**Mobile welding robot workstation: product brief**

**Who and why**
- Steel fabricators with small batches and parts too large to bring to a fixed robot cell.
- One person wheels the station to the job, guides the torch along the seam by hand, and lets it weld.
- We sell through dealers, who install, train and repair with ordinary tools.

**What it is**
- A hand-pushed cart with a six-axis arm, controls and complete gas-shielded welding equipment.

**Goals and targets**
- 300 stations a year.
- Parts and assembly under €20,000.
- Arm: 5 kg payload including torch and teaching aids; all axes 180°/s; at least 900 mm from the first axis to the tool flange; repeats within ±0.2 mm.
- Welding at up to 500 A with a water-cooled torch.
- Two people can move the arm from the cart onto the workpiece, without tools. The lifted unit weighs at most 40 kg. The workpiece is flat steel, 10 mm or thicker.
- The arm stays attached, and no axis drops, if the supply fails.

**Moving and standing**
- Passes an 800 mm doorway; cart at most 1,700 mm long.
- At most 270 kg without gas and wire.
- Climbs a 1:12 ramp. Each push handle takes 400 N.
- Stands still on a level floor while the operator guides the arm with 150 N.

**Must fit**
- Supply: 400 V three-phase, 35 kVA.
- Tool flange: ISO 9409-1-50-4-M6.
- Gas cylinder: 40 l, 229 mm diameter, 800 N.
- Wire spool: ISO 544 S 300, 15 kg.

**Environment**
- Workshop with grinding dust, spatter and splashed water; arm to IP54.
- Welding current must not return through the protective earth.

The designer's answer:

## What the brief asks of the structure

Loaded, the cart may weigh 270 + 82 + 15 = 367 kg. A 1:12 ramp then takes 367 × 9.81 / 12 = 300 N, so 400 N on one handle is a fair worst case. The arm gives the other cases: its weight at full stretch, the first axis' torque, and a 150 N hand on the torch.

## Where the heavy boxes go

| Choice | Taken | Alternatives, and why they lose |
|---|---|---|
| Power source and cooler | side by side, 504 mm wide | In line: cabinet 390 + 650 + 610 + cylinder bay 338 = 1,988 mm, over 1,700. Stacked: the 45 kg source's middle rises from 455 to 807 mm |
| Holding the arm | switchable permanent magnets | Bolts need holes in the workpiece, and tools. Electromagnets let go when the supply fails |
| Joint gears | strain wave | A planetary gear with 3′ of lash strays 900 × 0.00087 = 0.8 mm at the flange |
| Arm housings | sand cast | A steel die core can't leave the motor room, which is wider than its rear mouth |

The arm stands in front on the control cabinet, and the cylinder at the back between two tube racks. The wire feeder sits on a shelf over the cooler, so it needs no deck of its own. The deck is 620 × 1,510.

## Rolling and standing still

Four 125 mm swivel casters are rated at 150 kg each, so three together are rated at 450, against 367. Four pedal locks press sprung feet down; with a cylinder aboard, the wheels stay on the floor. Each spring gives (42 − 28) × 33 = 462 N. At a friction of 0.3 the four resist 554 N, against 150. Pushed sideways with the arm stretched ahead, the cart can also turn about its rear feet: 150 × 2.43 = 365 N m, against 139 × (2 × 1.43 + 2 × 0.27) = 473. This case sets the springs: 22 N/mm would do for the plain push, but resist only 313 N m here, a seventh too little. The price is a pedal that takes up to 300 N instead of 200.

Raised, the feet clear the floor by 23. A foot reaches up to 221 ahead of its wheel, where a 1:12 ramp has risen 18. If the pusher lets go there, the cart runs away: two casters need brakes that open only while a handle is held.

With the arm stretched sideways, the remaining 206 kg resist tipping with 206 × 9.81 × 0.227 = 459 N m about the nearest possible wheel line. The arm asks 138, and a 150 N hand on the torch, 1.15 m out, up to 172 more.

A push of 400 N, 775 above the deck, puts 400 × 775 / 205 = 1.5 kN into a rack foot, which two M5 screws share. Its 5 mm end plate bends with 756 × 17.5 / 104 = 127 MPa, and yields at 235.

## A base that lifts off

Three 2 kN magnets sit under a 10 mm aluminium carrier with two handles. To tilt the base, one magnet must be torn off at a lever of 250 mm: 2,000 × 0.25 = 500 N m, 3.6 times the stretched arm's 138. With the hand's 172 on top it is only 1.6 times, where lifting magnets must have 3: each must pull 3 × 310 / 0.25 = 3.7 kN on 10 mm steel, and may add 2 kg. This is missed so far. Such a unit will hardly be as small as 60 × 60, so its choice, the carrier round it and the weight are still to be worked out together. The cabinet's top is 10 mm steel, so that the magnets find enough iron.

On the cabinet, a round and a diamond pin, 286 apart, enter the two rear magnets. They take joint 1's peak torque: 217 / 0.286 = 760 N each. The diamond pin allows for stray in the magnets' pitch.

A laminate plate, bushes and ceramic dowels insulate the arm's foot. Stand-offs do the same for the wire drive. This blocks the way from torch and wire to the protective earth.

## Six joints from three drives

The upper arm is 480 long and the forearm 375. The offset wrist adds √(104² + 96²) = 141, and lies 126 aside, so the flange reaches √(996² + 126²) = 1,004 mm.

With the torch fitted, the shoulder holds an estimated 112 N m. The remaining 2.7 kg at the flange add 2.7 × 9.81 × 1.0 = 26.

| Joint | Needed, N m | Gear rated / peak | Motor × ratio | Brake at joint |
|---|---|---|---|---|
| 1 | 172, briefly, from the hand | 140 / 217 | 1.7 × 120 | 216 |
| 2 | 138 | 140 / 217 | 1.7 × 120 | 216 |
| 3 | 59 (estimate) | 64 / 107 | 0.9 × 100 | 100 |
| 4 to 6 | about 20 | 33 / 54 | 0.45 × 100 | 50 |

The shoulder's motor turns at 30 × 120 = 3,600 rpm for 180°/s. Its winding then makes 25 V of the 27.7 V that a 48 V bus gives. Spring-applied brakes fall when power goes, and at its nominal torque each stays under its gear's peak, the largest by 1 N m. An upper limit for their grip is still to be agreed with the maker.

The cast links are far from their strength. At the upper arm's root, 217,000 / 19,450 mm³ = 11 MPa, where sand-cast A356 stands about 50 in fatigue.

## What each piece is made of

| Pieces | Material | Process, and what it asks |
|---|---|---|
| Deck, shelf, cradle, caster and end plates | S235 | laser, brake; relieved corners |
| Frames and racks | S235 square tube, 30 and 25 | sawn, jig drilled, welded; vents where tubes close |
| Doors, recess boxes | DC01, 1.5 mm | laser, brake |
| Joint housings, links | A356 | sand cast round one core, then milled at the ends |
| Motor cans, bearing plates, foot, flange | 6061-T6 | turned |
| Rotor shafts | 42CrMo4 | turned, seal track hardened, seats ground |
| Wrist caps | acetal | turned |
| Elbow dome | ABS | injection moulded, with snap arms |

At 300 a year the cost aim rules out form tools for the cart. It also leads to three drive sizes for six joints, one rotor shaft for all of them, and one wrist housing used twice. The dome's mould is the tool to question first.

Gears, frameless motors, bearings, brakes, encoders, magnets, casters, locks, cabinet electrics and welding equipment are bought.

## Cables and hoses

Power and signal leads, 5 and 4 mm thick, run from board to board through 12 mm bores in the joints. Along the arm's links only the 24 mm hose pack lies outside; it hangs free from feeder to torch.

The mains cord meets a padlocking isolator first. At 500 A the power source alone takes about 35 kVA, or 35,000 / (1.73 × 400) = 51 A. Controls and cooler add up to 10 A on one phase, so isolator and breaker are 63 A.

The drive bus passes two contactors, while a separate rail keeps logic and encoders alive. A stop therefore loses no axis' place.

## Building and repairing it

The cart is welded and coated, then gets casters, locks, electrics, doors and top. Racks, shelf and welding units follow. Each motor, with bearings, brake and wave generator, is built as a cartridge. It slides in from the rear of its housing, and its screws hold the gear too. The harness is threaded before boards and caps go on.

For repair, a dealer takes off a cap to reach a drive board. Three doors open the cabinet.

## Check against the brief

The model below still lacks the stronger magnets, the locks and switches on their levers, the caster brakes and the longer hose pack. These hold up its release.

- **Payload 5 kg:** at its limit with the torch fitted and the rest at the flange, an estimated 138 of 140 N m. Missed with the rest at the torch tip, up to 1.29 m out: an estimated 146, over the rating but under the peak; so is the elbow, with 45 + 2.7 × 9.81 × 0.81 = 66 of 64. The pull of the hose pack comes on top, and is to be measured. The controller must limit the time at full stretch: work out both joints' average torque, and refuse a program that would take one over its rating.
- **Speed 180°/s:** each motor makes 25 V of 27.7, or of 27.0 on the extension. Whether the rest covers what its winding loses under load is still to be worked out. Together the drives may take only 700 W, or 1,400 W for 2 s, which can slow a move of several axes. At full stretch the controller must ease acceleration.
- **Reach:** met, 1,004 mm.
- **Repeatability ±0.2 mm, IP54:** to be tested.
- **Dust, splashes, spatter:** not shown for the cabinet, which has sponge seals and filters; to be tested, like the arm's ABS dome and acetal caps under spatter.
- **500 A, 400 V:** source, plug, hose and torch are each rated for it; their duty cycles, and the 95 mm² lead's, are still to be compared.
- **35 kVA:** missed on one phase at the full 500 A; with controls and cooler it carries up to 61 A instead of 51. Question to the buyer: can the sites give 1.73 × 400 × 61 = 42 kVA? If not, the source must stay below 500 A.
- **Doorway:** met. Raised pedals span 696 mm, and wheels turned outward 719.
- **Length:** met by the cart itself, 1,510 mm; as drawn, the arm reaches out 400 ahead of it, which makes 1,910. A folded pose for travel is still to be worked out.
- **Mass:** 240 kg by estimate, 246 with the stronger magnets. Caster brakes, extension, work lead and longer hose pack come on top, so 270 isn't shown yet; to be added up and weighed.
- **Lifted unit:** about 34 kg by estimate, and up to 40 with the stronger magnets, which leaves nothing for the cable and hose pack that hang on it. Carrier and foot must get lighter by as much; to be weighed with them.
- **Moving the arm to the workpiece:** missed as built. The cable from cabinet to base is only about 0.4 m long, so a 5 m extension comes with the station and hangs on a cable hook. With the power off, the arm is unplugged at the cabinet and carried over; then the extension goes in between. Its power cores have 4 mm²: at the drives' 29 A they lose 29 × 2 × 5 × 0.0175 / 4 = 1.3 V of 48, which leaves 27.0 of the 27.7 V, and the shoulder needs 25. The hose pack, about 2 m long, still keeps the arm close to the cart, and must grow. Its length, and where its slack hangs while the arm works on the cart, are to be worked out; how far the wire still feeds evenly is to be tested.
- **Ramp, handles:** push met by the sum above. The climb takes 300 N and the wheels' drag; whether one person can push that is to be tested. Holding the cart when the pusher lets go is missed: the brakes, and how a hand on the handle opens them on wheels that swivel, are still to be worked out. Two braked wheels under half the load need a friction of 300 / (367 × 9.81 / 2) = 0.17 to hold the cart; to be tested on the ramp, loaded and empty.
- **Standing still:** met at a friction of 0.3, for a push through the cart's middle and for a sideways one with the arm stretched ahead. The second needs at least 365 / (462 × 3.4) = 0.23. Friction is to be tested on real floors.
- **Supply failure:** no axis drops, as the brakes hold 216, 100 and 50 N m against 146, 66 and about 28. The magnets need no current, but with a hand on the torch they hold 1.6 times the load instead of 3: missed until the stronger ones are in.
- **Tool flange, cylinder, spool:** met, with four M6 on a 50 mm circle, a cradle for 229 mm over two cross tubes, and a 50 mm hub for a spool 103 wide.
- **Earth path:** foot and wire drive are insulated; to be tested on each station.
- **Cost:** not costed; to be done before release, with all that the model lacks. Shared drives and plain cut, bent and sawn steel serve it.

Known weak spots: the arm must be folded over its base before the magnets are switched off, or it may topple; their levers need a lock that opens only when the arm is folded, and the arm must stay braked until all three are on again. Both are missed so far: the lock, a switch on each lever and their wiring are still to be worked out, as the signal lead's eight cores are all taken. On the workpiece no pins help, and friction alone takes joint 1's torque; its peak needs a coefficient of 217 / (6,000 × 0.17) = 0.21, more than steel on steel is sure to give. The stronger magnets bring it to 0.12, which is to be tested. Pressed down with the full 150 N at full stretch, the shoulder would see 138 + 172 = 310 N m, over its peak of 217, and elbow and wrist 1 would pass theirs too, so there the controller must let the arm give way once the guide's force sensor reads 40 N, before any gear reaches its peak. This is to be tested, also with a push beside the grip, which the sensor doesn't read. With the rest of the payload at the torch tip, the shoulder leaves (217 − 146) / 1.15 = 62 N for hand and hose pack, so the pack may pull with 22. Hose and joystick limit the last axis to 105° either way with this tool.

design.py (build123d, millimetres) builds the pieces and their assembly, and ends with product, the parts list, where each made piece names the folder of its shop programs. Part 1 of 6:

FILE: design.py
"""Mobile welding workstation: a cart with control cabinet, power source, cooler, wire feeder and a six-axis arm on a magnetic base."""

import math
from functools import cache
from typing import NamedTuple

from build123d import *


# ---------------------------------------------------------------- cart
DECK_W, DECK_L, DECK_TOP, DECK_SKIRT, DECK_T = 620, 1510, 210, 37, 3
FRAME, FRAME_WALL, TUBE_R = 30, 2.5, 4  # square tube of underframe and cabinet
FRAME_INSET = 6  # underframe from the deck's edge
CROSS_TUBES_Y = (22.5, 227.5, 755, 1282.5, 1487.5)
DECK_SLOT, DECK_SLOT_X, DECK_SLOTS_Y = (35, 9), 245, (660, 1000)  # for bolting down other makes of power source
PLATE_T = 10  # caster plates, post plugs, cabinet top and magnet carrier
CASTER_PLATE_W, CASTER_PLATE_L = 90, 248
CASTER_X, CASTER_Y, CASTER_TRAIL = 262, 200, 35  # a swivelling wheel passes its lock's foot at 11
CASTER_HOLES = (60, 80)
WHEEL_D, WHEEL_W = 125, 34
DOOR_SWING = {"front": 140, "left": 140, "right": 121}
LOCK_X, LOCK_Y, LOCK_STROKE, LOCK_GIVE = 267, 52, 35, 12  # the stroke's last 12 press the foot's spring; raised, the feet clear the floor by 23
LOCK_SPRING, LOCK_SPRING_SEATS = (34.5, 44.5), (8, 36)  # 33 N/mm and 42 free: each foot presses with 460 N, and the pedal takes up to 300
LOCK_PIVOT, LOCK_KNEE, LOCK_ANCHOR = (0, 54), (2, 123), (0, 156)  # the toggle's pins in foot, pedal and frame; set, the knee lies 2 past centre
LOCK_HOLES = [(u, v) for u in (-36, 24) for v in (-37, 37)]
UNDERSIDE = DECK_TOP - DECK_T - FRAME - PLATE_T
CASTER_HEIGHT = UNDERSIDE  # the cart stands on its wheels, level with the set feet

# ---------------------------------------------------------------- cabinet
CABINET_W, CABINET_FRONT, CABINET_REAR, CABINET_TOP = 614, 3, 390, 510
CABINET_D, CABINET_Y = CABINET_REAR - CABINET_FRONT, (CABINET_REAR + CABINET_FRONT) / 2
POST_TOP = CABINET_TOP - PLATE_T
POST_X, POST_Y = (CABINET_W - FRAME) / 2, (CABINET_D - FRAME) / 2
DOOR_GAP, DOOR_T, DOOR_DEPTH = 2, 1.5, 14
DOOR_H, DOOR_Z = POST_TOP - FRAME - DECK_TOP - 2 * DOOR_GAP, (POST_TOP - FRAME + DECK_TOP) / 2
FRONT_DOOR_W, SIDE_DOOR_W = (size - 2 * FRAME - 2 * DOOR_GAP for size in (CABINET_W, CABINET_D))
HINGE_D, HINGE_INSET, HINGE_DEPTH, DOOR_WASHER_D = 5, 15, 5.5, 10  # concealed hinge rod
LATCH_INSET, LATCH_Y, LATCH_W, LATCH_H, LATCH_STUD = 48, -5, 20, 60, 38
STRIP_W, STRIP_T, STRIP_L, STRIP_PITCH = 20, 5, 250, 210  # door stops and the rear panel's seats
LATCH_GRIP = DOOR_DEPTH - DOOR_T + STRIP_T + 0.5  # the cam is set to its strip on a threaded spindle
RIVET_NUT_D, RIVET_NUT_HEAD, RIVET_NUT_L = 7, 8, 12  # M5 with a small countersunk head
PENDANT_RECESS = (-91, 83, 76, 72, 45)  # middle x, y, width, height, depth
PENDANT_LOOP = 85  # the leads of its stop hang so far under the socket
BUTTON_RECESS = (40, 90, 188, 44, 20)
BUTTONS_X = (-29, 18, 59, 106)  # start, stop, mode selector, emergency stop
BUTTON_D = 22  # IEC 60947-5-1 panel control
FAN_AT, FAN_CUTOUT, FAN_GRILLE = (-49, -12), 125, 148
OUTLET_AT, OUTLET_CUTOUT, OUTLET_GRILLE = (203, 62), 92, 112  # the air's exit filter in the rear panel
SEAL_T = 3  # sponge strip in the gaps round doors and rear panel
REAR_T = 2
MAINS_AT, CONTROL_AT, COOLER_GLAND_AT = (-202, 61), (-202, -36), (-70, -23)  # on the rear panel, seen from behind
WELDER_GLAND_AT, ARM_SOCKET_AT, RELEASE_AT = (120, 0), (12, 40), (150, -80)  # the brakes' release lies toward the cart's side, clear of the arm
ISOLATOR_AT, ISOLATOR_W, ISOLATOR_DEPTH, ISOLATOR_PITCH, ISOLATOR_PLATE_T = (215, -48), 72, 65, 48, 4  # on the rear panel, reached from the cart's left
POLES = (-27, -9, 9, 27)  # of isolator and main breaker
MOUNT_W, MOUNT_D, MOUNT_T, MOUNT_RISE, MOUNT_Y = 500, 290, 2, 10, 195  # electrical mounting plate
MOUNT_HOLES = [(x, y) for x in (-235, 235) for y in (-132, 132)]
SUPPLY_AT, SUPPLY_SIZE = (-100, -55), (295, 127, 41)
CONTROLLER_AT, CONTROLLER_SIZE = (135, -55), (160, 120, 45)
DIN_Y, DIN_L, DIN_PITCH = 80, 430, 400  # EN 60715 rail TS 35 x 7.5
SWITCHGEAR = {  # place on the rail, width, height
    "Main breaker": (165, 72, 70), "Control breaker": (110, 36, 70), "Mains filter": (68, 45, 60), "Control supply": (24, 40, 100),
    "Safety relay": (-9, 23, 100), "DC breaker": (-31, 18, 70), "Contactor": (-64, 45, 80), "Brake chopper": (-160, 50, 90), "Fuse terminal": (-194, 16, 70)}
EARTH_AT, EARTH_BAR, EARTH_PITCH, EARTH_WAYS = (232, 25), (10, 120, 10), 108, 12  # on the mounting plate
DOOR_STUD_AT, REAR_STUD_AT, POST_STUD_AT, TOP_STUD_AT, LUG_L = (95, -100), (-200, -90), (373, 250), (190, 216), 16  # earth studs; the doors' from their hinged edge

# ---------------------------------------------------------------- rack, shelf and welding equipment
RACK, RACK_X, RACK_FRONT, RACK_REAR, RACK_TOP = 25, 260.5, 1252.5, 1457.5, 1011.5  # tube, and its centre lines
RACK_SLOPE = 150  # run and drop of the slanted tube
MID_BAR_Z, CROSS_BAR_Z, RAIL_Z = 569.5, 737.5, 447.5
END_PLATE_L, END_PLATE_T, END_PLATE_PITCH, END_PLATE_SLOT = 85, 5, 60, 8.5  # the slots take up what the weldments stray
RACK_FOOT = DECK_TOP + END_PLATE_T
RAIL_X, RAIL_END = RACK_X + RACK + END_PLATE_T, 1269
RACK_HANDLE, CARRIER_HANDLE, HANDLE_H = 170, 130, 56  # screw centres, height
HOOK_PITCH, HOOK_T, TOP_HOOK_Y, MID_HOOK_Y = 24, 5, 1285, 1358
CRADLE_T, CRADLE_WEB, CRADLE_FACET, CRADLE_WING = 2, 88, 106, 50
CRADLE_HEIGHTS = (780, 700, 655)  # web, end of facet, end of wing
CRADLE_WINDOWS, CRADLE_WINDOW_REACH = ((10, 188), (299, 477)), 62
CRADLE_ARCH = CRADLE_WINDOWS[1][1]  # below it the web is a plate that is welded in
CRADLE_SLOTS_Y, CRADLE_SLOTS_Z, CRADLE_SLOT_L, CRADLE_SLOT_W, CRADLE_SCREW_X = (15, 36), (124, 272, 420, 568), 66, 11, 20
CYLINDER_D, STRAP_W, STRAP_T, STRAPS_Z = 229, 50, 1.2, CRADLE_SLOTS_Z[1::2]  # ISO 9809 cylinder of 40 or 50 l, and its two straps
SHELF_X, SHELF_W, SHELF_TOP, SHELF_T, SHELF_LIP, SHELF_SCREW_X = 137, 218, 615, 2, 20, 77
GAS_X, GAS_Z, GAS_D = 160, 668, 16  # coupling in the shelf's back
WELDER_X, WELDER_W, WELDER_FRONT, WELDER_L, WELDER_H, WELDER_FOOT = -117, 286, 522, 650, 490, 25
COOLER_X, COOLER_W, COOLER_L, COOLER_H, COOLER_SEAM = 139, 210, 610, 352, 235
WELDER_FEET = [(x, y) for x in (-110, 110) for y in (50, 600)]
COOLER_FEET = [(x, y) for x in (-75, 75) for y in (50, 560)]
FEEDER_X, FEEDER_FRONT, FEEDER_RISE, FEEDER_W, FEEDER_L, CAGE_T = 145, 638, 6, 186, 420, 2
CAGE_L, CAGE_H, CAGE_BROW, CAGE_RIDGE, CAGE_RIM = 212, 273, 197, 180, 18
CAGE_RADII = (45, 25, 8)  # brow, ridge, rear corner
CAGE_SLOPE = math.degrees(math.atan2(CAGE_H - CAGE_BROW, CAGE_RIDGE))
FEEDER_FEET = [(u * x, y) for u in (-1, 1) for x, y in ((22, 25), (42, 405))]
FEED_DRIVE_HOLES, FEED_INSULATOR_H = [(x, y) for x in (-35, 35) for y in (65, 165)], 20  # the drive is at welding voltage, and stands on insulators
SPOOL_D, SPOOL_W, SPOOL_BORE, SPOOL_SEAT = 300, 103, 51, 28  # ISO 544 S 300, 15 kg
SPOOL_POST_X, SPOOL_POST_T, SPOOL_POST_END, SPOOL_POST_H, SPOOL_TILT, SPOOL_CIRCLE = -70, 3, 399, 255, 16, 36
SPOOL_AT = (CAGE_L + SPOOL_D / 2 + 3, 205)
FEED_ROLL_AT = (85, 92)

# ---------------------------------------------------------------- magnetic base
ARM_X, ARM_Y = -12, 176
MAGNET, MAGNET_H, MAGNET_PITCH = 60, 63, 42
MAGNETS_AT = ((0, -134), (-143, 127), (143, 127))
CARRIER_HALF = ((70, -172), (70, -142), (198, -100), (198, 56), (182, 86), (182, 162))
CARRIER_TOP = CABINET_TOP + MAGNET_H + PLATE_T
CARRIER_HANDLE_AT = (179, -30)
INSULATOR_T = 2
BASE_PIN_D, BASE_PIN_RISE, BASE_PIN_AT = 8, 5, (20, 20)  # in the cabinet's top, under the two rear magnets: they take joint 1's torque
BASE_PIN_L, DIAMOND_D, DIAMOND_LAND = 14, 7.9, 1.5  # the right one is a diamond pin, which lets the magnets' pitch stray by 0.45
ARM_CABLE_D, ARM_CABLE_DROP, CABLE_CLAMP_AT = 10, 22, (16, 150)  # under the carrier
FOOT_D, FOOT_H, FOOT_RIM, FOOT_CIRCLE, FOOT_SEAT, FOOT_POCKET = 166, 72, 13, 144, 7, 19
FOOT_DOWEL_D, BUSH_FLANGE, FOOT_WASHER = 8, 2.5, (8.4, 16, 1.6)  # ceramic dowels, and steel washers on the insulating bushes
BUSH_HOLE, BUSH_CUP_BORE, BUSH_CUP_H = 11, 16.4, 13.5  # a capped cup shuts in each washer and screw head
ZERO_FLAT_ANGLE, ZERO_FLAT_DEPTH, ZERO_FLAT_H = 208, 1, 18  # seats for joint 1's zero labels, on both sides of its seam

# ---------------------------------------------------------------- arm
SHOULDER_LEAN, FOREARM_RISE, WRIST_ROLL = 16, 8, 2
UPPER_ARM, FOREARM = 480, 375
ELBOW_D, ELBOW_OFFSET, DOME_CUT, DOME_BORE, DOME_LIP = 95, 66, 7, 78, 8
UPPER_ARM_D, FOREARM_D, LINK_FLANGE, LINK_SPIGOT, CAST_WALL = (75, 60), (68, 56), 8, 4, 4.5


class Size(NamedTuple):
    """One size of joint drive."""
    name: int  # of the strain-wave gear
    barrel: float
    room: float  # the barrel's inside, as cast
    seat: float  # of output bearing and circular spline
    ring: float  # the output bearing's inner ring
    wave: float  # wave generator
    cup: float  # length of the flexspline: the long cup of the high-torque series
    spline: float  # thickness of the circular spline
    output_circle: float
    output_screw: int
    output_length: int
    bolt_circle: float
    bolt: int
    bolt_length: int
    count: int  # screws on each of the two circles
    can: float
    stator: float
    rotor: float
    brake: float
    harness: float  # radius at which the harness passes the motor
    cap_circle: float
    ratio: int
    motor_watts: int
    motor_torque: float  # rated, N m
    per_amp: float  # N m for each ampere of the phases' amplitude; at full speed the winding then makes 25 of the 27.7 V that the bus gives
    holding: str  # the brake; through the gear it stays under the gear's peak
    rated: int
    peak: int

    @property
    def web(self):
        """Level of the housing's web, from the output face: the gear lies before it, the motor behind."""
        return Z_RING + self.cup

    @property
    def peak_amps(self):
        """For the gear's peak torque, at the efficiency that it has at its rated one."""
        return math.ceil(self.peak / self.rated * self.motor_torque / self.per_amp)


LARGE = Size(25, 112, 103, 100, 74, 61, 34, 10, 34, 6, 25, 91, 4, 35, 8, 82, 76, 44, 70, 44, 104.6, 120, 640, 1.7, 0.1, "48 V 9 W 1.8 Nm", 140, 217)
MEDIUM = Size(20, 100, 91, 88, 62, 49, 29, 7.5, 31, 5, 25, 79, 4, 30, 8, 68, 62, 35, 56, 37.5, 93.8, 100, 280, 0.9, 0.12, "48 V 7 W 1 Nm", 64, 107)
SMALL = Size(17, 84, 76, 73, 52, 42, 26.5, 6.5, 29, 4, 22, 65, 3, 30, 6, 56, 50, 32, 54, 31, 77.8, 100, 140, 0.45, 0.12, "48 V 5 W 0.5 Nm", 33, 54)
SIZES = (LARGE, MEDIUM, SMALL)

Z_RING, Z_BOSS = 12, 15  # levels along a joint's axis, from the output face toward the cap
# The motor's levels, from the web's gear side
Z_WAVE, Z_SHAFT, Z_SEAL, Z_PLATE, Z_FRONT_BEARING, Z_CAN, Z_BOLT = -10.5, -9, 1, 5, 5.5, 8, 12
Z_STATOR, Z_REAR_BEARING, Z_BRAKE, Z_DISC, Z_PLUG, Z_HOLDER, Z_SHAFT_END = 13, 38, 47, 49.5, 54, 61, 61.3
Z_CODE_SEAT, Z_HOLDER_TOP, Z_POST, Z_CODE, Z_READER, Z_ENCODER_SOCKET, Z_TUBE_END, Z_BOARD, Z_TOP_PLUG = 62.5, 63, 64, 64, 64.8, 67, 69, 70, 75.6
STATOR_L, DISC_T, BOARD_T, BOARD_HOLE = 24, 2, 1.6, 18
PILOT_D, PILOT_H, CABLE_HOLE, DOWEL_D, TUBE_D, TUBE_SEAT, TUBE_BORE, SHAFT_BORE = 24, 4, 18, 4, 15, 14, 12, 16
WAVE_SEAT, WAVE_FLAT, ROTOR_SEAT, BRAKE_FLAT = 19.5, 9, 23, 9.2
MOTOR_BEARING, TUBE_BEARING = (20, 32, 7), (17, 23, 4)  # 6804 and 6703
POST_CIRCLE, POST_ANGLE, POST_STUD, CAN_BORE = 46, 90, 8, 26  # the brake's spigot stands in the can's bore
ENCODER_D, ENCODER_FLANGE, ENCODER_PILOT, TUBE_PLAY = 38, 52, 1.5, 0.6  # the encoder's housing stands in the brake, and its ring finds its own place along the tube
ENCODER_PIN_CIRCLE, ENCODER_PIN_ANGLE, ENCODER_PIN_STEP, ENCODER_POLES = 28, 62, 9, 6
LEAD_NOTCH_ANGLE, LEAD_NOTCH_W, LEAD_NOTCH_DEPTH, Z_LEAD_NOTCH = 306, 14, 7, Z_STATOR + STATOR_L - 1  # it ends past the stator's shoulder, and leaves no burr there
PLUGS = {"Harness": (13, 10), "Signal": (-13, 10), "Motor": (270, 12), "Brake": (120, 6)}  # under the board: angle from the branch, width
BORE_PLUGS = {"Bore plug": 180, "Bore signal plug": 135}  # on the board, for the leads that go down the cable tube
PLUG_T, TOP_PLUG_R, BORE_PLUG_R = 5.2, 14, 26  # thickness; radius of a bore plug's mouth and of its pins
POWER_PINS, POWER_PIN_D, MOTOR_PINS, MOTOR_PIN_D = (-2.5, 2.5), 1.9, (-3.5, 0, 3.5), 1.7
BRIDGE_Y, HEAT_BLOCK_L, HEAT_BLOCK_W, HEAT_BLOCK_H = -25, 32, 8, 5  # the row of the bridge's transistors, and the block that leads their heat to the cap
BRIDGE_PAD_T, BRIDGE_PAD_SET, CAP_PAD_T = 3, 2.6, 1.5  # soft pads under and over it: bridge to housing 4 K/W, so 30 K at the rated torque
CAP_T, CUP_H, CAP_SPIGOT, LIP = 2.5, 30, 5, 12
CUP_SPIGOT, GASKET_T, GASKET_SET = 2.2, 1, 0.8  # the wrist's deep caps pass over the board, on a flat gasket
CORD, CORD_DEPTH = 1.5, 1.2  # O-rings
MARK_D, MARK_DEPTH, MARK_INSET = 2, 3, 4  # a hole on each side of every seam takes a two-pin gauge, which sets the axis' zero


class Barrel(NamedTuple):
    """A joint's housing: a barrel along z with a branch along x."""
    size: Size
    front: float
    rear: float
    branch_z: float
    branch_d: float
    face: float  # of the branch, from the barrel's axis
    land: float  # depth of metal behind that face
    neck: float = 0  # bore of a socket for a link; 0 where the branch carries the next gear
    circle: float = 0
    screw: int = 0
    skirt: float = 0  # reaches past the face, round the next gear's bearing


BASE_BARREL = Barrel(LARGE, 1, 126.5, 65, 111, 70, 17, skirt=10)
SHOULDER_BARREL = Barrel(LARGE, BASE_BARREL.skirt + 1, 126.5, 64, 100, 75, 17, 72, 88, 5)
ELBOW_BARREL = Barrel(MEDIUM, 1, 121.5, 62, 99, 68, 17, 72, 88, 5)
WRIST_1_BARREL = Barrel(SMALL, -3, 145.5, 72, 78, 54, 14, 52, 67, 4)
WRIST_BARREL = Barrel(SMALL, -3, 112, 56, 83, 48, 12)
WRIST_BOSS_D, WRIST_BOSS_H, LINK_SCREWS = 70, 4, 8
LINK_DOWEL_SUNK, WEB_CLEAR = 5.5, {3: 3.6, 4: 4.5}
UPPER_TUBE = UPPER_ARM - SHOULDER_BARREL.face - ELBOW_BARREL.face
FOREARM_TUBE = FOREARM - WRIST_1_BARREL.face

# ---------------------------------------------------------------- tool: x forward, z toward joint 6
TOOL_RING_END, FLANGE_FACE, TOOL_ROOM, TOOL_WALL, TOOL_BUTTON_Z, TOOL_CIRCLE = -23, -40, 60, 9, -14, 72
ISO_CIRCLE, ISO_RECESS, ISO_RECESS_DEPTH, ISO_PIN = 50, 31.5, 6, 6  # ISO 9409-1-50-4-M6
BRACKET_W, BRACKET_BACK, BRACKET_PAD, BRACKET_STEP, BRACKET_BODY = 60, -30, 8, 41, 26
BRACKET_KNEE, BRACKET_SLOPE, BRACKET_TOE, BRACKET_END, BRACKET_SOLE = 94, 42, 68, 184, 91
JOYSTICK_X, JOYSTICK_PITCH, JOYSTICK_WELL, CHANNEL_D, CHANNEL_Z = 69, 34, 32, 8, -14
GROOVE_Y, GROOVE_W, GROOVE_DEPTH = 7, 5, 5  # in the pad, under the flange: the tool's lead runs there, out of the spatter
HUB_D, HUB_H, TOOL_PLUG_D = 28, 11, 9
TORCH_X, TORCH_SHANK, TORCH_PLATE_T = 210, 22, 6
CLAMP_BACK, CLAMP_FRONT, CLAMP_W, CLAMP_H, CLAMP_SCREW_X, CLAMP_SCREWS_Z = BRACKET_END - TORCH_X, 22, 38, 30, 16, (8, 22)
CLAMP_REBATE, EAR_T, EAR_SCREWS = -12.5, 8, [(y, z) for y in (-24.5, 24.5) for z in (12, 23.5)]  # its ears are screwed to the bracket's end
GUIDE_AT, GUIDE_D, GUIDE_CIRCLE = (190, -61), 60, 40
BRACKET_FEET = [(173, -12), (173, 12)]

PITCH = {3: 0.5, 4: 0.7, 5: 0.8, 6: 1.0, 8: 1.25}
CLEAR = {3: 3.4, 4: 4.5, 5: 5.5, 6: 6.6, 8: 9}
UP, DOWN = (0, 0, 1), (0, 0, -1)
CUT = Mode.SUBTRACT


# ================================================================ features
def sin(angle):
    return math.sin(math.radians(angle))


def cos(angle):
    return math.cos(math.radians(angle))


def circle_of(diameter, count, start=0):
    return [(diameter / 2 * cos(start + 360 * k / count), diameter / 2 * sin(start + 360 * k / count)) for k in range(count)]


def oblong(width, height, x=0, y=0, radius=0):
    return [(x + u * width / 2, y + v * height / 2, radius) for u, v in ((-1, -1), (1, -1), (1, 1), (-1, 1))]


def segments(corners):
    """The lines (start, end) and arcs (start, middle, end) round a closed list of corners (x, y) or (x, y, radius)."""
    points, turns = [Vector(c[0], c[1]) for c in corners], []
    for k, corner in enumerate(corners):
        here, radius = points[k], corner[2] if len(corner) > 2 else 0
        if not radius:
            turns.append((here,))
            continue
        back, on = (points[k - 1] - here).normalized(), (points[(k + 1) % len(points)] - here).normalized()
        half = math.acos(back.dot(on)) / 2
        reach = radius / math.tan(half)
        turns.append((here + back * reach, here + (back + on).normalized() * (radius / math.sin(half) - radius), here + on * reach))
    out = []
    for turn, following in zip(turns, turns[1:] + turns[:1]):
        out += [turn] * (len(turn) == 3) + [(turn[-1], following[0])] * ((turn[-1] - following[0]).length > 1e-6)
    return out


def shape(figure):
    """The face of a list of corners, or of a circle (x, y, diameter)."""
    if not isinstance(figure[0], tuple):
        return Face(Wire.make_circle(figure[2] / 2, Plane((figure[0], figure[1], 0))))
    face = Face(Wire([Edge.make_line(*s) if len(s) == 2 else Edge.make_three_point_arc(*s) for s in segments(figure)]))
    return face if face.normal_at().Z > 0 else -face


def sketch(outline, holes=()):
    with BuildSketch() as profile:
        add(shape(outline))
        if holes:
            add([shape(h) for h in holes], mode=CUT)
    return profile.sketch


def prism(outline, z0, z1, holes=(), plane=Plane.XY, mode=Mode.ADD):
    extrude(plane.offset(z0) * sketch(outline, holes), amount=z1 - z0, dir=plane.z_dir, mode=mode)


def prisms(figures, z0, z1, plane=Plane.XY, mode=Mode.ADD):
    extrude([plane.offset(z0) * shape(f) for f in figures], amount=z1 - z0, dir=plane.z_dir, mode=mode)


def disc(diameter, z0, z1, bore=0, at=(0, 0), plane=Plane.XY, mode=Mode.ADD):
    prism((*at, diameter), z0, z1, [(*at, bore)] if bore else (), plane, mode)


def block(x0, x1, y0, y1, z0, z1, radius=0, plane=Plane.XY, mode=Mode.ADD):
    prism(oblong(abs(x1 - x0), abs(y1 - y0), (x0 + x1) / 2, (y0 + y1) / 2, radius), z0, z1, (), plane, mode)


def turned(profile, plane=Plane.XY, mode=Mode.ADD):
    """Revolves corners (radius, z) about the plane's normal."""
    revolve(Plane(plane.origin, plane.x_dir, -plane.y_dir) * shape(profile), Axis(plane.origin, plane.z_dir), mode=mode)


def hexagon(across_flats, x=0, y=0):
    return [(x + u, y + v) for u, v in circle_of(across_flats / cos(30), 6)]


def flatted(diameter, flat):
    """Corners of the piece that a flat takes off a round on its +x side."""
    return oblong(diameter, diameter, flat + diameter / 2)


class Hole(NamedTuple):
    at: tuple
    along: tuple
    d: float
    depth: float
    kind: str = "drill"  # or tap, ream, flat (a counterbore)
    blind: bool = False
    sink: float = 0
    fine: float = 0  # pitch, if it isn't the coarse one

    @property
    def pitch(self):
        return self.fine or PITCH[self.d]

    @property
    def core(self):
        return round(self.d - self.pitch, 1) if self.kind == "tap" else self.d

    @property
    def drilled(self):
        """Depth at full diameter."""
        return self.depth + (0 if not self.blind else 2 * self.pitch if self.kind == "tap" else 1 if self.kind == "ream" else 0)


def holes_at(points, z, *sizes, plane=Plane.XY, up=False, **words):
    """Holes that enter at height z of a plane and run down (or up) its normal."""
    along = tuple(plane.z_dir * (1 if up else -1))
    return [Hole(tuple(plane.from_local_coords((x, y, z))), along, *sizes, **words) for x, y in points]


def drill(holes):
    cutters = []
    for h in holes:
        r, core = h.d / 2, h.core / 2 - 0.1 * (h.kind == "ream")
        mouth = [(0, -1), (h.sink / 2, -1), (h.sink / 2, 0), (r, h.sink / 2 - r)] if h.sink else [(0, -1), (r, -1)]
        floor = [(core, h.depth), (core, h.drilled)] if h.drilled > h.depth else []
        point = h.drilled + core / math.tan(math.radians(59)) * (h.blind and h.kind != "flat")
        cutters.append(Plane(h.at, z_dir=h.along).location * Solid.revolve(Plane.XZ * shape([*mouth, (r, h.depth), *floor, (0, point)]), 360, Axis.Z))
    add(cutters, mode=CUT)


def threads(holes):
    return [{"male": False, "d": h.d, "pitch": h.pitch, "from": list(h.at), "to": list(Vector(h.at) + Vector(h.along) * h.depth)} for h in holes if h.kind == "tap"]


class Panel(NamedTuple):
    """A flat of a sheet piece, from z = 0 up, with the flanges that are bent from it."""
    outline: list
    holes: list = ()
    flanges: list = ()


class Flange(NamedTuple):
    """Bent up by angle from the edge start to end, which has the sheet on its right; its panel has x along that edge and y outward."""
    start: tuple
    end: tuple
    angle: float
    panel: Panel
    gaps: list = ()  # stretches of the bend that a window takes

    @property
    def edge(self):
        return Plane((*self.start, 0), Vector(self.end) - Vector(self.start), UP).location

    @property
    def spans(self):
        marks = [0, *(v for gap in self.gaps for v in gap), math.dist(self.start, self.end)]
        return [(a, b) for a, b in zip(marks[::2], marks[1::2]) if b > a]


class Sheet(NamedTuple):
    thickness: float
    base: Panel
    radius: float = 0


def fold(sheet):
    t, r, solids = sheet.thickness, sheet.radius, []

    def lay(panel, place):
        solids.extend(place * Solid.extrude(face, (0, 0, t)) for face in sketch(panel.outline, panel.holes).faces())
        for flange in panel.flanges:
            centre = t + r if flange.angle > 0 else -r
            for a, b in flange.spans:
                section = Plane.XZ * shape(oblong(b - a, t, (a + b) / 2, t / 2))
                solids.append(place * flange.edge * Solid.revolve(section, abs(flange.angle), Axis((0, 0, centre), (math.copysign(1, flange.angle), 0, 0))))
            lay(flange.panel, place * flange.edge * Pos(0, 0, centre) * Rot(flange.angle, 0, 0) * Pos(0, 0, -centre))

    lay(sheet.base, Location())
    add(solids)


def lip(start, end, angle, height, holes=()):
    length = math.dist(start, end)
    return Flange(start, end, angle, Panel(oblong(length, height, length / 2, height / 2), holes))


def pan(width, length, depth, thickness, angle=-90, holes=()):
    """A tray of these outside sizes, bent at a radius of one thickness, with relieved corners."""
    t = thickness
    x, y, high = width / 2 - 2 * t, length / 2 - 2 * t, depth - 2 * t
    ends = [((-x + t, y), (x - t, y)), ((x, y - t), (x, -y + t)), ((x - t, -y), (-x + t, -y)), ((-x, -y + t), (-x, y - t))]
    wing, flanges = 2 * t - 0.25, []
    for start, end in ends:
        span = math.dist(start, end)
        outline = [(0, 0), (span, 0), (span + wing, wing), (span + wing, high), (-wing, high), (-wing, wing)]
        flanges.append(Flange(start, end, angle, Panel(outline)))
    return Sheet(t, Panel([point for edge in ends for point in edge], holes, flanges), t)


class Tube(NamedTuple):
    """Square tube along z from 0; a mitre lengthens its +x side."""
    side: float
    length: float
    holes: list = ()
    mitres: tuple = (0, 0)


def square_tube(tube):
    with BuildPart() as part:
        half, (a, b) = tube.side / 2, (math.tan(math.radians(m)) for m in tube.mitres)
        prism(oblong(tube.side, tube.side, radius=TUBE_R), -half, tube.length + half, [oblong(*[tube.side - 2 * FRAME_WALL] * 2, radius=TUBE_R - FRAME_WALL)])
        wide = half + 1
        prism([(-wide, wide * a), (wide, -wide * a), (wide, tube.length + wide * b), (-wide, tube.length - wide * b)], -wide, wide, plane=Plane.XZ, mode=Mode.INTERSECT)
        if tube.holes:
            drill(tube.holes)
    return part.part


def sheet_part(sheet, holes=()):
    with BuildPart() as part:
        fold(sheet)
        if holes:
            drill(holes)
    return part.part


def turned_part(profile, holes=()):
    with BuildPart() as part:
        turned(profile)
        if holes:
            drill(holes)
    return part.part


def ring_profile(bore, outside, z0, z1):
    return [(bore / 2, z0), (outside / 2, z0), (outside / 2, z1), (bore / 2, z1)]


def place(origin, x_dir, z_dir):
    return Plane(origin, x_dir, z_dir).location


# ================================================================ standard parts
KEY = {3: 2.5, 4: 3, 5: 4, 6: 5, 8: 6}
CAP_HEAD = {3: 5.5, 4: 7, 5: 8.5, 6: 10, 8: 13}


@cache
def make_screw(standard, d, length):
    r = d / 2
    if standard == "ISO4762":
        top, head = d, [(r, 0), (CAP_HEAD[d] / 2, 0), (CAP_HEAD[d] / 2, 0.9 * d), (CAP_HEAD[d] / 2 - 0.1 * d, d)]
    elif standard == "ISO7380":
        rim = 0.875 * d if d > 5 else 0.95 * d
        top, head = 0.55 * d, [(r, 0), (rim, 0), (rim, 0.08 * d), (0.75 * rim, 0.38 * d), (0.44 * rim, 0.55 * d)]
    else:
        top, head = 0, [(r, -0.62 * d), (1.12 * d, 0)]
    with BuildPart() as screw:
        turned([(0, -length), (0.4 * d, -length), (r, 0.1 * d - length), *head, (0, top)])
        prism(hexagon(KEY[d] * (1 if standard == "ISO4762" else 0.75)), top - 0.4 * d, top, mode=CUT)
    return screw.part


@cache
def make_nut(d, across_flats, height):
    with BuildPart() as nut:
        prism(hexagon(across_flats), 0, height, [(0, 0, d)])
    return nut.part


@cache
def make_lock_nut(d, across_flats, height, overall):
    with BuildPart() as nut:
        prism(hexagon(across_flats), 0, height, [(0, 0, d)])
        disc(across_flats - 0.5, height, overall, d)
    return nut.part


def make_rivet_nut():
    r, bore = RIVET_NUT_D / 2, 2.5
    return turned_part([(bore + 0.1, 0), (RIVET_NUT_HEAD / 2, 0), (r, r - RIVET_NUT_HEAD / 2), (r, -RIVET_NUT_L), (bore, -RIVET_NUT_L), (bore, -5), (bore + 0.1, -5)])


@cache
def make_pin(d, length):
    return turned_part([(0, 0), (0.4 * d, 0), (d / 2, 0.1 * d), (d / 2, length - 0.1 * d), (0.4 * d, length), (0, length)])


def make_stud(d, length):
    return turned_part([(0, 0), (d / 2, 0), (d / 2, length - 0.13 * d), (0.38 * d, length), (0, length)])


def make_insulating_bush():
    """Its sleeve reaches through the foot into the insulator."""
    end, sleeve, cup, r = 0.5 - FOOT_SEAT - INSULATOR_T, BUSH_HOLE / 2 - 0.1, BUSH_CUP_BORE / 2, FOOT_POCKET / 2 - 0.1
    return turned_part([(4.15, end), (sleeve, end), (sleeve, 0), (r, 0), (r, BUSH_CUP_H), (cup, BUSH_CUP_H), (cup, BUSH_FLANGE), (4.15, BUSH_FLANGE)])


def make_bush_cap():
    plug, r = BUSH_CUP_BORE / 2 + 0.04, FOOT_POCKET / 2 - 0.1
    return turned_part([(0, 0), (plug - 1.2, 0), (plug - 1.2, -4), (plug - 0.4, -4), (plug, -3.5), (plug, 0), (r, 0), (r, 1.5, 0.8), (0, 1.5)])


def make_diamond_pin():
    """z = 0 is the shoulder; its two lands lie along y, across the line to the round pin."""
    shank, r, land, end = BASE_PIN_D / 2 + 0.01, DIAMOND_D / 2, DIAMOND_LAND / 2, BASE_PIN_RISE - BASE_PIN_L
    with BuildPart() as pin:
        turned([(0, end), (shank - 0.8, end), (shank, end + 0.8), (shank, 0), (r, 0), (r, BASE_PIN_RISE - 1), (r - 1, BASE_PIN_RISE), (0, BASE_PIN_RISE)])
        prisms([[(u * land, r), (u * land, r - 0.05), (u * 3, 0), (u * land, 0.05 - r), (u * land, -r), (u * 5, -r), (u * 5, r)] for u in (-1, 1)], 0, BASE_PIN_RISE, mode=CUT)
    return pin.part


@cache
def make_ring(bore, outside, height):
    return turned_part(ring_profile(bore, outside, 0, height))


@cache
def make_o_ring(bore):
    with BuildPart() as ring:
        Torus((bore + CORD) / 2, CORD / 2)
    return ring.part


def spacer_holes(d, height):
    return holes_at([(0, 0)], height, d, height - 1, "tap")


@cache
def make_spacer(d, across_flats, height, stud):
    with BuildPart() as spacer:
        prism(hexagon(across_flats), 0, height)
        disc(d, -stud, 0)
        drill(spacer_holes(d, height))
    return spacer.part


FEED_INSULATOR_HOLES = holes_at([(0, 0)], 0, 5, 8, "tap", up=True)


def make_feed_insulator():
    """Its stud and its tapped bush are separate inserts."""
    with BuildPart() as insulator:
        prism(hexagon(19), 0, FEED_INSULATOR_H)
        disc(5, FEED_INSULATOR_H, FEED_INSULATOR_H + 6)
        drill(FEED_INSULATOR_HOLES)
    return insulator.part


# ================================================================ cart
CASTER_PLATE_X = DECK_W / 2 - FRAME_INSET - CASTER_PLATE_W / 2
CASTER_PLATE_Y = FRAME_INSET + CASTER_PLATE_L / 2
CORNERS = [(-1, -1), (1, -1), (-1, 1), (1, 1)]
DOORS = {  # x to the right and y up, seen from outside; z = 0 is the sheet's inner face
    "front": (place((0, CABINET_FRONT + DOOR_T, DOOR_Z), (1, 0, 0), (0, -1, 0)), FRONT_DOOR_W),
    "left": (place((DOOR_T - CABINET_W / 2, CABINET_Y, DOOR_Z), (0, -1, 0), (-1, 0, 0)), SIDE_DOOR_W),
    "right": (place((CABINET_W / 2 - DOOR_T, CABINET_Y, DOOR_Z), (0, 1, 0), (1, 0, 0)), SIDE_DOOR_W)}
REAR_WALL = place((0, CABINET_REAR - REAR_T, DOOR_Z), (-1, 0, 0), (0, 1, 0))
HINGES = {side: (frame * Pos(HINGE_INSET - width / 2, 0, -HINGE_DEPTH)).position for side, (frame, width) in DOORS.items()}
END_PLATE_HOLES = (-END_PLATE_PITCH / 2, END_PLATE_PITCH / 2)
RACK_FEET = [(side * RACK_X, y) for side in (-1, 1) for y in (RACK_FRONT, RACK_REAR)]
WELDER = Pos(WELDER_X, WELDER_FRONT, DECK_TOP)
COOLER = Pos(COOLER_X, WELDER_FRONT, DECK_TOP)
EQUIPMENT_FEET = [(x0 + x, WELDER_FRONT + y) for x0, feet in ((WELDER_X, WELDER_FEET), (COOLER_X, COOLER_FEET)) for x, y in feet]

DECK = pan(DECK_W, DECK_L, DECK_SKIRT, DECK_T, holes=[
    *[(x, y - DECK_L / 2, CLEAR[6]) for x, y in EQUIPMENT_FEET], *[oblong(*DECK_SLOT, u * DECK_SLOT_X, y - DECK_L / 2, DECK_SLOT[1] / 2) for u in (-1, 1) for y in DECK_SLOTS_Y]])
DECK_HOLES = [
    *holes_at([(x, y + v - DECK_L / 2) for x, y in RACK_FEET for v in END_PLATE_HOLES], DECK_T, RIVET_NUT_D, DECK_T, sink=RIVET_NUT_HEAD),
    *holes_at([(x, y + MOUNT_Y - DECK_L / 2) for x, y in MOUNT_HOLES], DECK_T, RIVET_NUT_D, DECK_T, sink=RIVET_NUT_HEAD),
    *holes_at([(at.X, at.Y - DECK_L / 2) for at in HINGES.values()], DECK_T, HINGE_D + 0.2, DECK_T)]


def make_deck():
    return sheet_part(DECK, DECK_HOLES)


def across(side, spots, d, kind="drill", face="+y", walls=2):
    """Holes into one face of a square tube, at (offset, z), through one wall or both."""
    out = Vector({"+x": (1, 0, 0), "-x": (-1, 0, 0), "+y": (0, 1, 0), "-y": (0, -1, 0)}[face])
    return [Hole(tuple(out * side / 2 + Vector(abs(out.Y) * u, abs(out.X) * u, z)), tuple(-out), d, side if walls == 2 else FRAME_WALL + 1, kind) for u, z in spots]


def rivet_nut_holes(side, spots, face):
    return [hole._replace(sink=RIVET_NUT_HEAD) for hole in across(side, spots, RIVET_NUT_D, face=face, walls=1)]


def vent(side, z, face="-x"):
    """Lets the air out of a tube that is welded shut."""
    return across(side, [(0, z)], 4, face=face, walls=1)


HINGE_OFFSET, HINGE_ALONG = FRAME / 2 - DOOR_T - HINGE_DEPTH, DOOR_GAP + HINGE_INSET
SHELF_SCREWS = (SHELF_X - SHELF_SCREW_X, SHELF_X + SHELF_SCREW_X)
LONG_TUBE = Tube(FRAME, DECK_L - 2 * FRAME_INSET)
CROSS_TUBE_L = DECK_W - 2 * FRAME_INSET - 2 * FRAME
CROSS_TUBE = Tube(FRAME, CROSS_TUBE_L, vent(FRAME, 150) + across(FRAME, [(0, CROSS_TUBE_L / 2 + u * RACK_X) for u in (-1, 1)], 11, face="+x", walls=1))  # room for the deck's rivet nuts
FRONT_POST = Tube(FRAME, POST_TOP - DECK_TOP)
REAR_POST = Tube(FRAME, POST_TOP - DECK_TOP, rivet_nut_holes(FRAME, [(0, RAIL_Z + v - DECK_TOP) for v in END_PLATE_HOLES], "+y"))
FRONT_RAIL = Tube(FRAME, CABINET_W - 2 * FRAME, across(FRAME, [(HINGE_OFFSET, HINGE_ALONG)], HINGE_D + 0.2))
SIDE_RAIL = Tube(FRAME, CABINET_D - 2 * FRAME, FRONT_RAIL.holes)
REAR_RAIL = Tube(FRAME, CABINET_W - 2 * FRAME, rivet_nut_holes(FRAME, [(0, CABINET_W / 2 - FRAME - x) for x in SHELF_SCREWS], "+x"))


def make_long_tube():
    return square_tube(LONG_TUBE)


def make_cross_tube():
    return square_tube(CROSS_TUBE)


def make_front_post():
    return square_tube(FRONT_POST)


def make_rear_post():
    return square_tube(REAR_POST)


def make_front_rail():
    return square_tube(FRONT_RAIL)


def make_side_rail():
    return square_tube(SIDE_RAIL)


def make_rear_rail():
    return square_tube(REAR_RAIL)


CASTER_SCREWS = [(u * CASTER_HOLES[0] / 2, v * CASTER_HOLES[1] / 2) for u, v in CORNERS]
CASTER_PLATE = Sheet(PLATE_T, Panel(oblong(CASTER_PLATE_W, CASTER_PLATE_L, radius=3)))
CASTER_PLATE_HOLES = [
    *holes_at([(CASTER_X + u - CASTER_PLATE_X, CASTER_Y + v - CASTER_PLATE_Y) for u, v in CASTER_SCREWS], PLATE_T, 8, PLATE_T, "tap"),
    *holes_at([(LOCK_X + u - CASTER_PLATE_X, LOCK_Y + v - CASTER_PLATE_Y) for u, v in LOCK_HOLES], PLATE_T, 6, PLATE_T, "tap")]


def make_caster_plate():
    return sheet_part(CASTER_PLATE, CASTER_PLATE_HOLES)


PLUG_W = FRAME - 2 * FRAME_WALL - 0.4
POST_PLUG = Sheet(PLATE_T, Panel(oblong(PLUG_W, PLUG_W, radius=2)))
POST_PLUG_HOLES = holes_at([(0, 0)], PLATE_T, 8, PLATE_T, "tap")


def make_post_plug():
    return sheet_part(POST_PLUG, POST_PLUG_HOLES)


CABINET_LID = Sheet(PLATE_T, Panel(oblong(CABINET_W, CABINET_D, radius=TUBE_R)))
BASE_PINS = [(ARM_X + x + BASE_PIN_AT[0], ARM_Y + y + BASE_PIN_AT[1]) for x, y in MAGNETS_AT[1:]]
CABINET_LID_HOLES = [*holes_at([(u * POST_X, v * POST_Y) for u, v in CORNERS], PLATE_T, CLEAR[8], PLATE_T, sink=18),
                     *holes_at([(x, y - CABINET_Y) for x, y in BASE_PINS], PLATE_T, BASE_PIN_D, PLATE_T, "ream")]


def make_cabinet_top():
    return sheet_part(CABINET_LID, CABINET_LID_HOLES)


STRIP = Sheet(STRIP_T, Panel(oblong(STRIP_W, STRIP_L)))
STRIP_HOLES = holes_at([(0, v * STRIP_PITCH / 2) for v in (-1, 1)], STRIP_T, 5, STRIP_T, "tap")


def make_stop_strip():
    return sheet_part(STRIP, STRIP_HOLES)


def latch_x(width):
    return width / 2 + DOOR_GAP - LATCH_INSET


def door(width, *windows):
    return pan(width, DOOR_H, DOOR_DEPTH, DOOR_T, holes=[oblong(LATCH_W + 0.6, LATCH_H + 0.6, latch_x(width), LATCH_Y, 1), *windows])


def door_holes(width):
    pivots = [Hole((HINGE_INSET - width / 2, v * DOOR_H / 2, -HINGE_DEPTH), (0, -v, 0), HINGE_D + 0.3, DOOR_T + 1) for v in (-1, 1)]
    return pivots + holes_at([(latch_x(width), LATCH_Y + v * LATCH_STUD) for v in (-1, 1)], DOOR_T, 3, DOOR_T)


def window(recess):
    return oblong(recess[2], recess[3], recess[0], recess[1], 2)


FRONT_DOOR = door(FRONT_DOOR_W)
LEFT_DOOR = door(SIDE_DOOR_W, window(PENDANT_RECESS))
RIGHT_DOOR = door(SIDE_DOOR_W, window(BUTTON_RECESS), oblong(FAN_CUTOUT, FAN_CUTOUT, *FAN_AT, 1))


def make_front_door():
    return sheet_part(FRONT_DOOR, door_holes(FRONT_DOOR_W))


def make_left_door():
    return sheet_part(LEFT_DOOR, door_holes(SIDE_DOOR_W))


def make_right_door():
    return sheet_part(RIGHT_DOOR, door_holes(SIDE_DOOR_W))


def make_door_seal(width):
    """Stuck round the door's rim; at the hinged edge it is rounded about the rod."""
    rod, x, y = HINGE_INSET - width / 2, width / 2 + SEAL_T, DOOR_H / 2 + SEAL_T
    with BuildPart() as seal:
        block(rod, x, -y, y, -DOOR_DEPTH, DOOR_T)
        disc(2 * (HINGE_INSET + SEAL_T), -y, y, at=(rod, -HINGE_DEPTH), plane=Plane.XZ)
        prism(oblong(2 * x, 2 * y), DOOR_T - DOOR_DEPTH, -DOOR_T, [oblong(width, DOOR_H)], mode=Mode.INTERSECT)
        disc(HINGE_D + 0.3, -y, 0, at=(rod, -HINGE_DEPTH), plane=Plane.XZ, mode=CUT)
        disc(DOOR_WASHER_D + 0.4, 0, y, at=(rod, -HINGE_DEPTH), plane=Plane.XZ, mode=CUT)
    return seal.part


def recess_box(recess, holes):
    """Its corners are welded shut when it is welded to its door."""
    return pan(recess[2] + 2 * DOOR_T, recess[3] + 2 * DOOR_T, recess[4], DOOR_T, 90, holes)


PENDANT_BOX = recess_box(PENDANT_RECESS, [(0, 0, BUTTON_D + 0.4)])
BUTTON_BOX = recess_box(BUTTON_RECESS, [(x - BUTTON_RECESS[0], 0, BUTTON_D + 0.4) for x in BUTTONS_X])


def make_pendant_box():
    return sheet_part(PENDANT_BOX)


def make_button_box():
    return sheet_part(BUTTON_BOX)


HINGE_ROD_L = POST_TOP - DECK_TOP + DECK_T - 0.5


def make_hinge_rod():
    return turned_part(ring_profile(0, HINGE_D, 0, HINGE_ROD_L))


REAR_SCREWS = [(u * (CABINET_W / 2 - FRAME - STRIP_W / 2), v * STRIP_PITCH / 2) for u, v in CORNERS]
MAINS_D, WELDER_GLAND_D, GLAND_D = 40, 32, 25
MAINS_CORD_D, WELDER_CABLE_D, COOLER_CABLE_D = 28, 21, 9  # H07RN-F 5G16, 4G10 and 3G1.5
ISOLATOR_SCREWS = [(u * ISOLATOR_PITCH / 2, v * ISOLATOR_PITCH / 2) for u, v in CORNERS]
REAR_PANEL = Sheet(REAR_T, Panel(oblong(FRONT_DOOR_W, DOOR_H, radius=2), [
    *[(x, y, CLEAR[6]) for x, y in REAR_SCREWS], (*MAINS_AT, MAINS_D + 0.4), (*CONTROL_AT, BUTTON_D + 0.4), (*ARM_SOCKET_AT, BUTTON_D + 0.4),
    (*COOLER_GLAND_AT, GLAND_D + 0.4), (*WELDER_GLAND_AT, WELDER_GLAND_D + 0.4), (*RELEASE_AT, BUTTON_D + 0.4), oblong(OUTLET_CUTOUT, OUTLET_CUTOUT, *OUTLET_AT, 1),
    (*ISOLATOR_AT, 12), *[(ISOLATOR_AT[0] + u, ISOLATOR_AT[1] + v, CLEAR[4]) for u, v in ISOLATOR_SCREWS]]))


def make_rear_panel():
    return sheet_part(REAR_PANEL)


def make_panel_seal():
    """Along the panel's upper or lower edge, which lies at y = 0; its ends lie on the two strips."""
    with BuildPart() as seal:
        prism([(0, REAR_T), (SEAL_T, REAR_T), (SEAL_T, -8), (-2.5, -8), (-2.5, 0), (0, 0)], -FRONT_DOOR_W / 2, FRONT_DOOR_W / 2, plane=Plane.YZ)
    return seal.part


def unit_feet(size):
    return [(u * (size[0] / 2 - 15), v * (size[1] / 2 - 15)) for u, v in CORNERS]


UNIT_SCREWS = [(at[0] + x, at[1] + y) for at, size in ((SUPPLY_AT, SUPPLY_SIZE), (CONTROLLER_AT, CONTROLLER_SIZE)) for x, y in unit_feet(size)]
DIN_SCREWS = [(u * DIN_PITCH / 2, DIN_Y) for u in (-1, 1)]

EARTH_SCREWS = [(EARTH_AT[0], EARTH_AT[1] + v * EARTH_PITCH / 2) for v in (-1, 1)]
MOUNTING_PLATE = Sheet(MOUNT_T, Panel(oblong(MOUNT_W, MOUNT_D, radius=3), [*[(x, y, CLEAR[5]) for x, y in MOUNT_HOLES], *[(x, y, CLEAR[4]) for x, y in UNIT_SCREWS + DIN_SCREWS + EARTH_SCREWS]]))


def make_mounting_plate():
    return sheet_part(MOUNTING_PLATE)


# ---------------------------------------------------------------- rack
RACK_PATH = [(RACK_FRONT, RACK_FOOT), (RACK_FRONT, RACK_TOP), (RACK_REAR - RACK_SLOPE, RACK_TOP), (RACK_REAR, RACK_TOP - RACK_SLOPE), (RACK_REAR, RACK_FOOT)]
SLOPE_L = math.hypot(RACK_SLOPE, RACK_SLOPE)
HOOK_SCREWS = (-HOOK_PITCH / 2, HOOK_PITCH / 2)
CROSS_BAR_HALF = RACK_X - RACK / 2 - END_PLATE_T
RACK_FRONT_POST = Tube(RACK, RACK_TOP - RACK_FOOT, across(RACK, [(0, z + v - RACK_FOOT) for z in (RAIL_Z, CROSS_BAR_Z) for v in END_PLATE_HOLES], 5, "tap"), (0, 45))
RACK_HEAD = Tube(RACK, RACK_PATH[2][0] - RACK_FRONT, across(RACK, [(0, TOP_HOOK_Y + v - RACK_FRONT) for v in HOOK_SCREWS], 5, "tap"), (45, 22.5))
RACK_SLANT = Tube(RACK, SLOPE_L, across(RACK, [(0, (SLOPE_L + v * RACK_HANDLE) / 2) for v in (-1, 1)], CLEAR[6], face="+x"), (22.5, 22.5))
RACK_REAR_POST = Tube(RACK, RACK_PATH[3][1] - RACK_FOOT, (), (22.5, 0))
RACK_MID_BAR = Tube(RACK, RACK_REAR - RACK_FRONT - RACK, across(RACK, [(0, MID_HOOK_Y + v - RACK_FRONT - RACK / 2) for v in HOOK_SCREWS], 5, "tap"))
CROSS_BAR = Tube(RACK, 2 * CROSS_BAR_HALF, [
    *rivet_nut_holes(RACK, [(0, CROSS_BAR_HALF + x) for x in SHELF_SCREWS], "-x"),
    *rivet_nut_holes(RACK, [(0, CROSS_BAR_HALF + v * CRADLE_SCREW_X) for v in (-1, 1)], "+x")])
GUARD_RAIL = Tube(RACK, RAIL_END - CABINET_REAR - END_PLATE_T)
END_PLATE = Sheet(END_PLATE_T, Panel(oblong(RACK, END_PLATE_L, radius=3), [(0, 0, CLEAR[5]), *[oblong(END_PLATE_SLOT, CLEAR[5], 0, v, CLEAR[5] / 2) for v in END_PLATE_HOLES]]))


def make_rack_front_post():
    return square_tube(RACK_FRONT_POST)


def make_rack_head():
    return square_tube(RACK_HEAD)


def make_rack_slant():
    return square_tube(RACK_SLANT)


def make_rack_rear_post():
    return square_tube(RACK_REAR_POST)


def make_rack_mid_bar():
    return square_tube(RACK_MID_BAR)


def make_cross_bar():
    return square_tube(CROSS_BAR)


def make_guard_rail():
    return square_tube(GUARD_RAIL)


def make_end_plate():
    return sheet_part(END_PLATE)


def cradle_side(hand):
    """Facet and wing on one side of the cylinder cradle's web; x runs up the left one and down the right one."""
    top, knee, tip = CRADLE_HEIGHTS

    def at(z, length):
        return z if hand < 0 else length - z

    slots = [oblong(CRADLE_SLOT_L, CRADLE_SLOT_W, at(z, knee), y, CRADLE_SLOT_W / 2) for z in CRADLE_SLOTS_Z for y in CRADLE_SLOTS_Y]
    wing = Panel([(at(0, knee), 0), (at(knee, knee), 0), (at(tip, knee), CRADLE_WING), (at(0, knee), CRADLE_WING)], slots)
    windows = [oblong(b - a, 2 * CRADLE_WINDOW_REACH, at((a + b) / 2, top), 0, 8) for a, b in CRADLE_WINDOWS]
    ends = sorted([(at(0, top), CRADLE_FACET), (at(knee, top), CRADLE_FACET)])
    facet = Panel([(at(0, top), 0), (at(top, top), 0), (at(knee, top), CRADLE_FACET), (at(0, top), CRADLE_FACET)], windows, [Flange(*ends, 45, wing)])
    edge = [(hand * CRADLE_WEB / 2, 0), (hand * CRADLE_WEB / 2, top)][::-hand]
    return Flange(*edge, 45, facet, [sorted((at(0, top), at(CRADLE_ARCH, top)))])


CRADLE = Sheet(CRADLE_T, Panel(oblong(CRADLE_WEB, CRADLE_HEIGHTS[0] - CRADLE_ARCH, 0, (CRADLE_HEIGHTS[0] + CRADLE_ARCH) / 2),
                               [oblong(6, 64, v * CRADLE_SCREW_X, CROSS_BAR_Z - DECK_TOP - 8, 3) for v in (-1, 1)], [cradle_side(-1), cradle_side(1)]), CRADLE_T)
BRIDGE_ENDS = (CRADLE_WINDOWS[0][1], CRADLE_WINDOWS[1][0])
CRADLE_BRIDGE, CRADLE_SILL = (Sheet(CRADLE_T, Panel(oblong(CRADLE_WEB + 2 * CRADLE_T, b - a, 0, (a + b) / 2))) for a, b in (BRIDGE_ENDS, (0, CRADLE_WINDOWS[0][0])))


def make_cylinder_cradle():
    return sheet_part(CRADLE)


def make_cradle_bridge():
    return sheet_part(CRADLE_BRIDGE)


def make_cradle_sill():
    return sheet_part(CRADLE_SILL)


def make_cylinder_strap():
    """In the cradle's x and z, drawn tight round a cylinder; each end has an eye round the bar behind the wing's outer slot."""
    t, bend, r = STRAP_T, 2 * CRADLE_T, CYLINDER_D / 2
    root = bend + CRADLE_FACET * sin(45)
    wing = CRADLE_WEB / 2 + CRADLE_FACET * cos(45) + bend - CRADLE_T / 2
    near, far = root + CRADLE_SLOTS_Y[1] + CRADLE_SLOT_W / 2, root + CRADLE_WING
    centre = bend + (r - CRADLE_T) / sin(45) - CRADLE_WEB / 2
    slope, plane = 25, Plane.XZ.offset(-STRAP_W / 2)
    with BuildPart() as strap:
        disc(CYLINDER_D + 2 * t, 0, STRAP_W, CYLINDER_D, (0, centre), plane)
        prism([(0, centre), (2 * r * cos(slope), centre + 2 * r * sin(slope)), (0, centre + 3 * r), (-2 * r * cos(slope), centre + 2 * r * sin(slope))], 0, STRAP_W, plane=plane, mode=Mode.INTERSECT)
        for u in (-1, 1):
            eye = (wing * u, (near + far) / 2)
            prism(oblong(CRADLE_T + 2 * t, far - near + 2 * t, *eye, t), 0, STRAP_W, [oblong(CRADLE_T, far - near, *eye)], plane)
            prism([(u * (wing - t / 2), far + t / 2), (u * (wing + t / 2), far + t / 2), *[(u * q * cos(slope), centre + q * sin(slope)) for q in (r + t, r)]], 0, STRAP_W, plane=plane)
        block(-20, 20, centre + r + t / 2, centre + r + 10, -4, STRAP_W + 4, 3, plane)  # cam buckle
    return strap.part


SHELF_L = RACK_FRONT - RACK / 2 - CABINET_REAR
FEEDER = Pos(FEEDER_X, FEEDER_FRONT, SHELF_TOP + FEEDER_RISE)
SHELF_LEG_Z = POST_TOP - FRAME / 2


def shelf_sheet():
    t = SHELF_T
    x, front, rear = SHELF_W / 2 - 2 * t, 2 * t, SHELF_L - 2 * t
    drop, rise = SHELF_TOP - 2 * t - SHELF_LEG_Z, CROSS_BAR_Z - SHELF_TOP - t
    gas = (x - t + GAS_X - SHELF_X, GAS_Z - SHELF_TOP - t, GAS_D + 0.4)
    leg = lip((x - t, front), (t - x, front), -90, drop + 12, [(x - t + v * SHELF_SCREW_X, drop, CLEAR[6]) for v in (-1, 1)])
    back = lip((t - x, rear), (x - t, rear), 90, rise + RACK / 2, [*[(x - t + v * SHELF_SCREW_X, rise, CLEAR[6]) for v in (-1, 1)], gas])
    sides = [lip((-x, front + t), (-x, rear - t), -90, SHELF_LIP - 2 * t), lip((x, rear - t), (x, front + t), -90, SHELF_LIP - 2 * t)]
    outline = [point for f in (sides[0], back, sides[1], leg) for point in (f.start, f.end)]
    return Sheet(t, Panel(outline, (), [*sides, leg, back]), t)


SHELF = shelf_sheet()
SHELF_HOLES = holes_at([(FEEDER_X - SHELF_X + u, FEEDER_FRONT - CABINET_REAR + v) for u, v in FEEDER_FEET], SHELF_T, RIVET_NUT_D, SHELF_T, sink=RIVET_NUT_HEAD)


def make_shelf():
    return sheet_part(SHELF, SHELF_HOLES)


# ---------------------------------------------------------------- wire feeder's cage: y to the rear, z up from the tray's underside
CAGE_INSIDE = FEEDER_W / 2 - CAGE_T
CAGE_OPENING = CAGE_INSIDE - CAGE_RIM
CAGE_BAR_AT, CAGE_BAR_D = (190, 257), 20
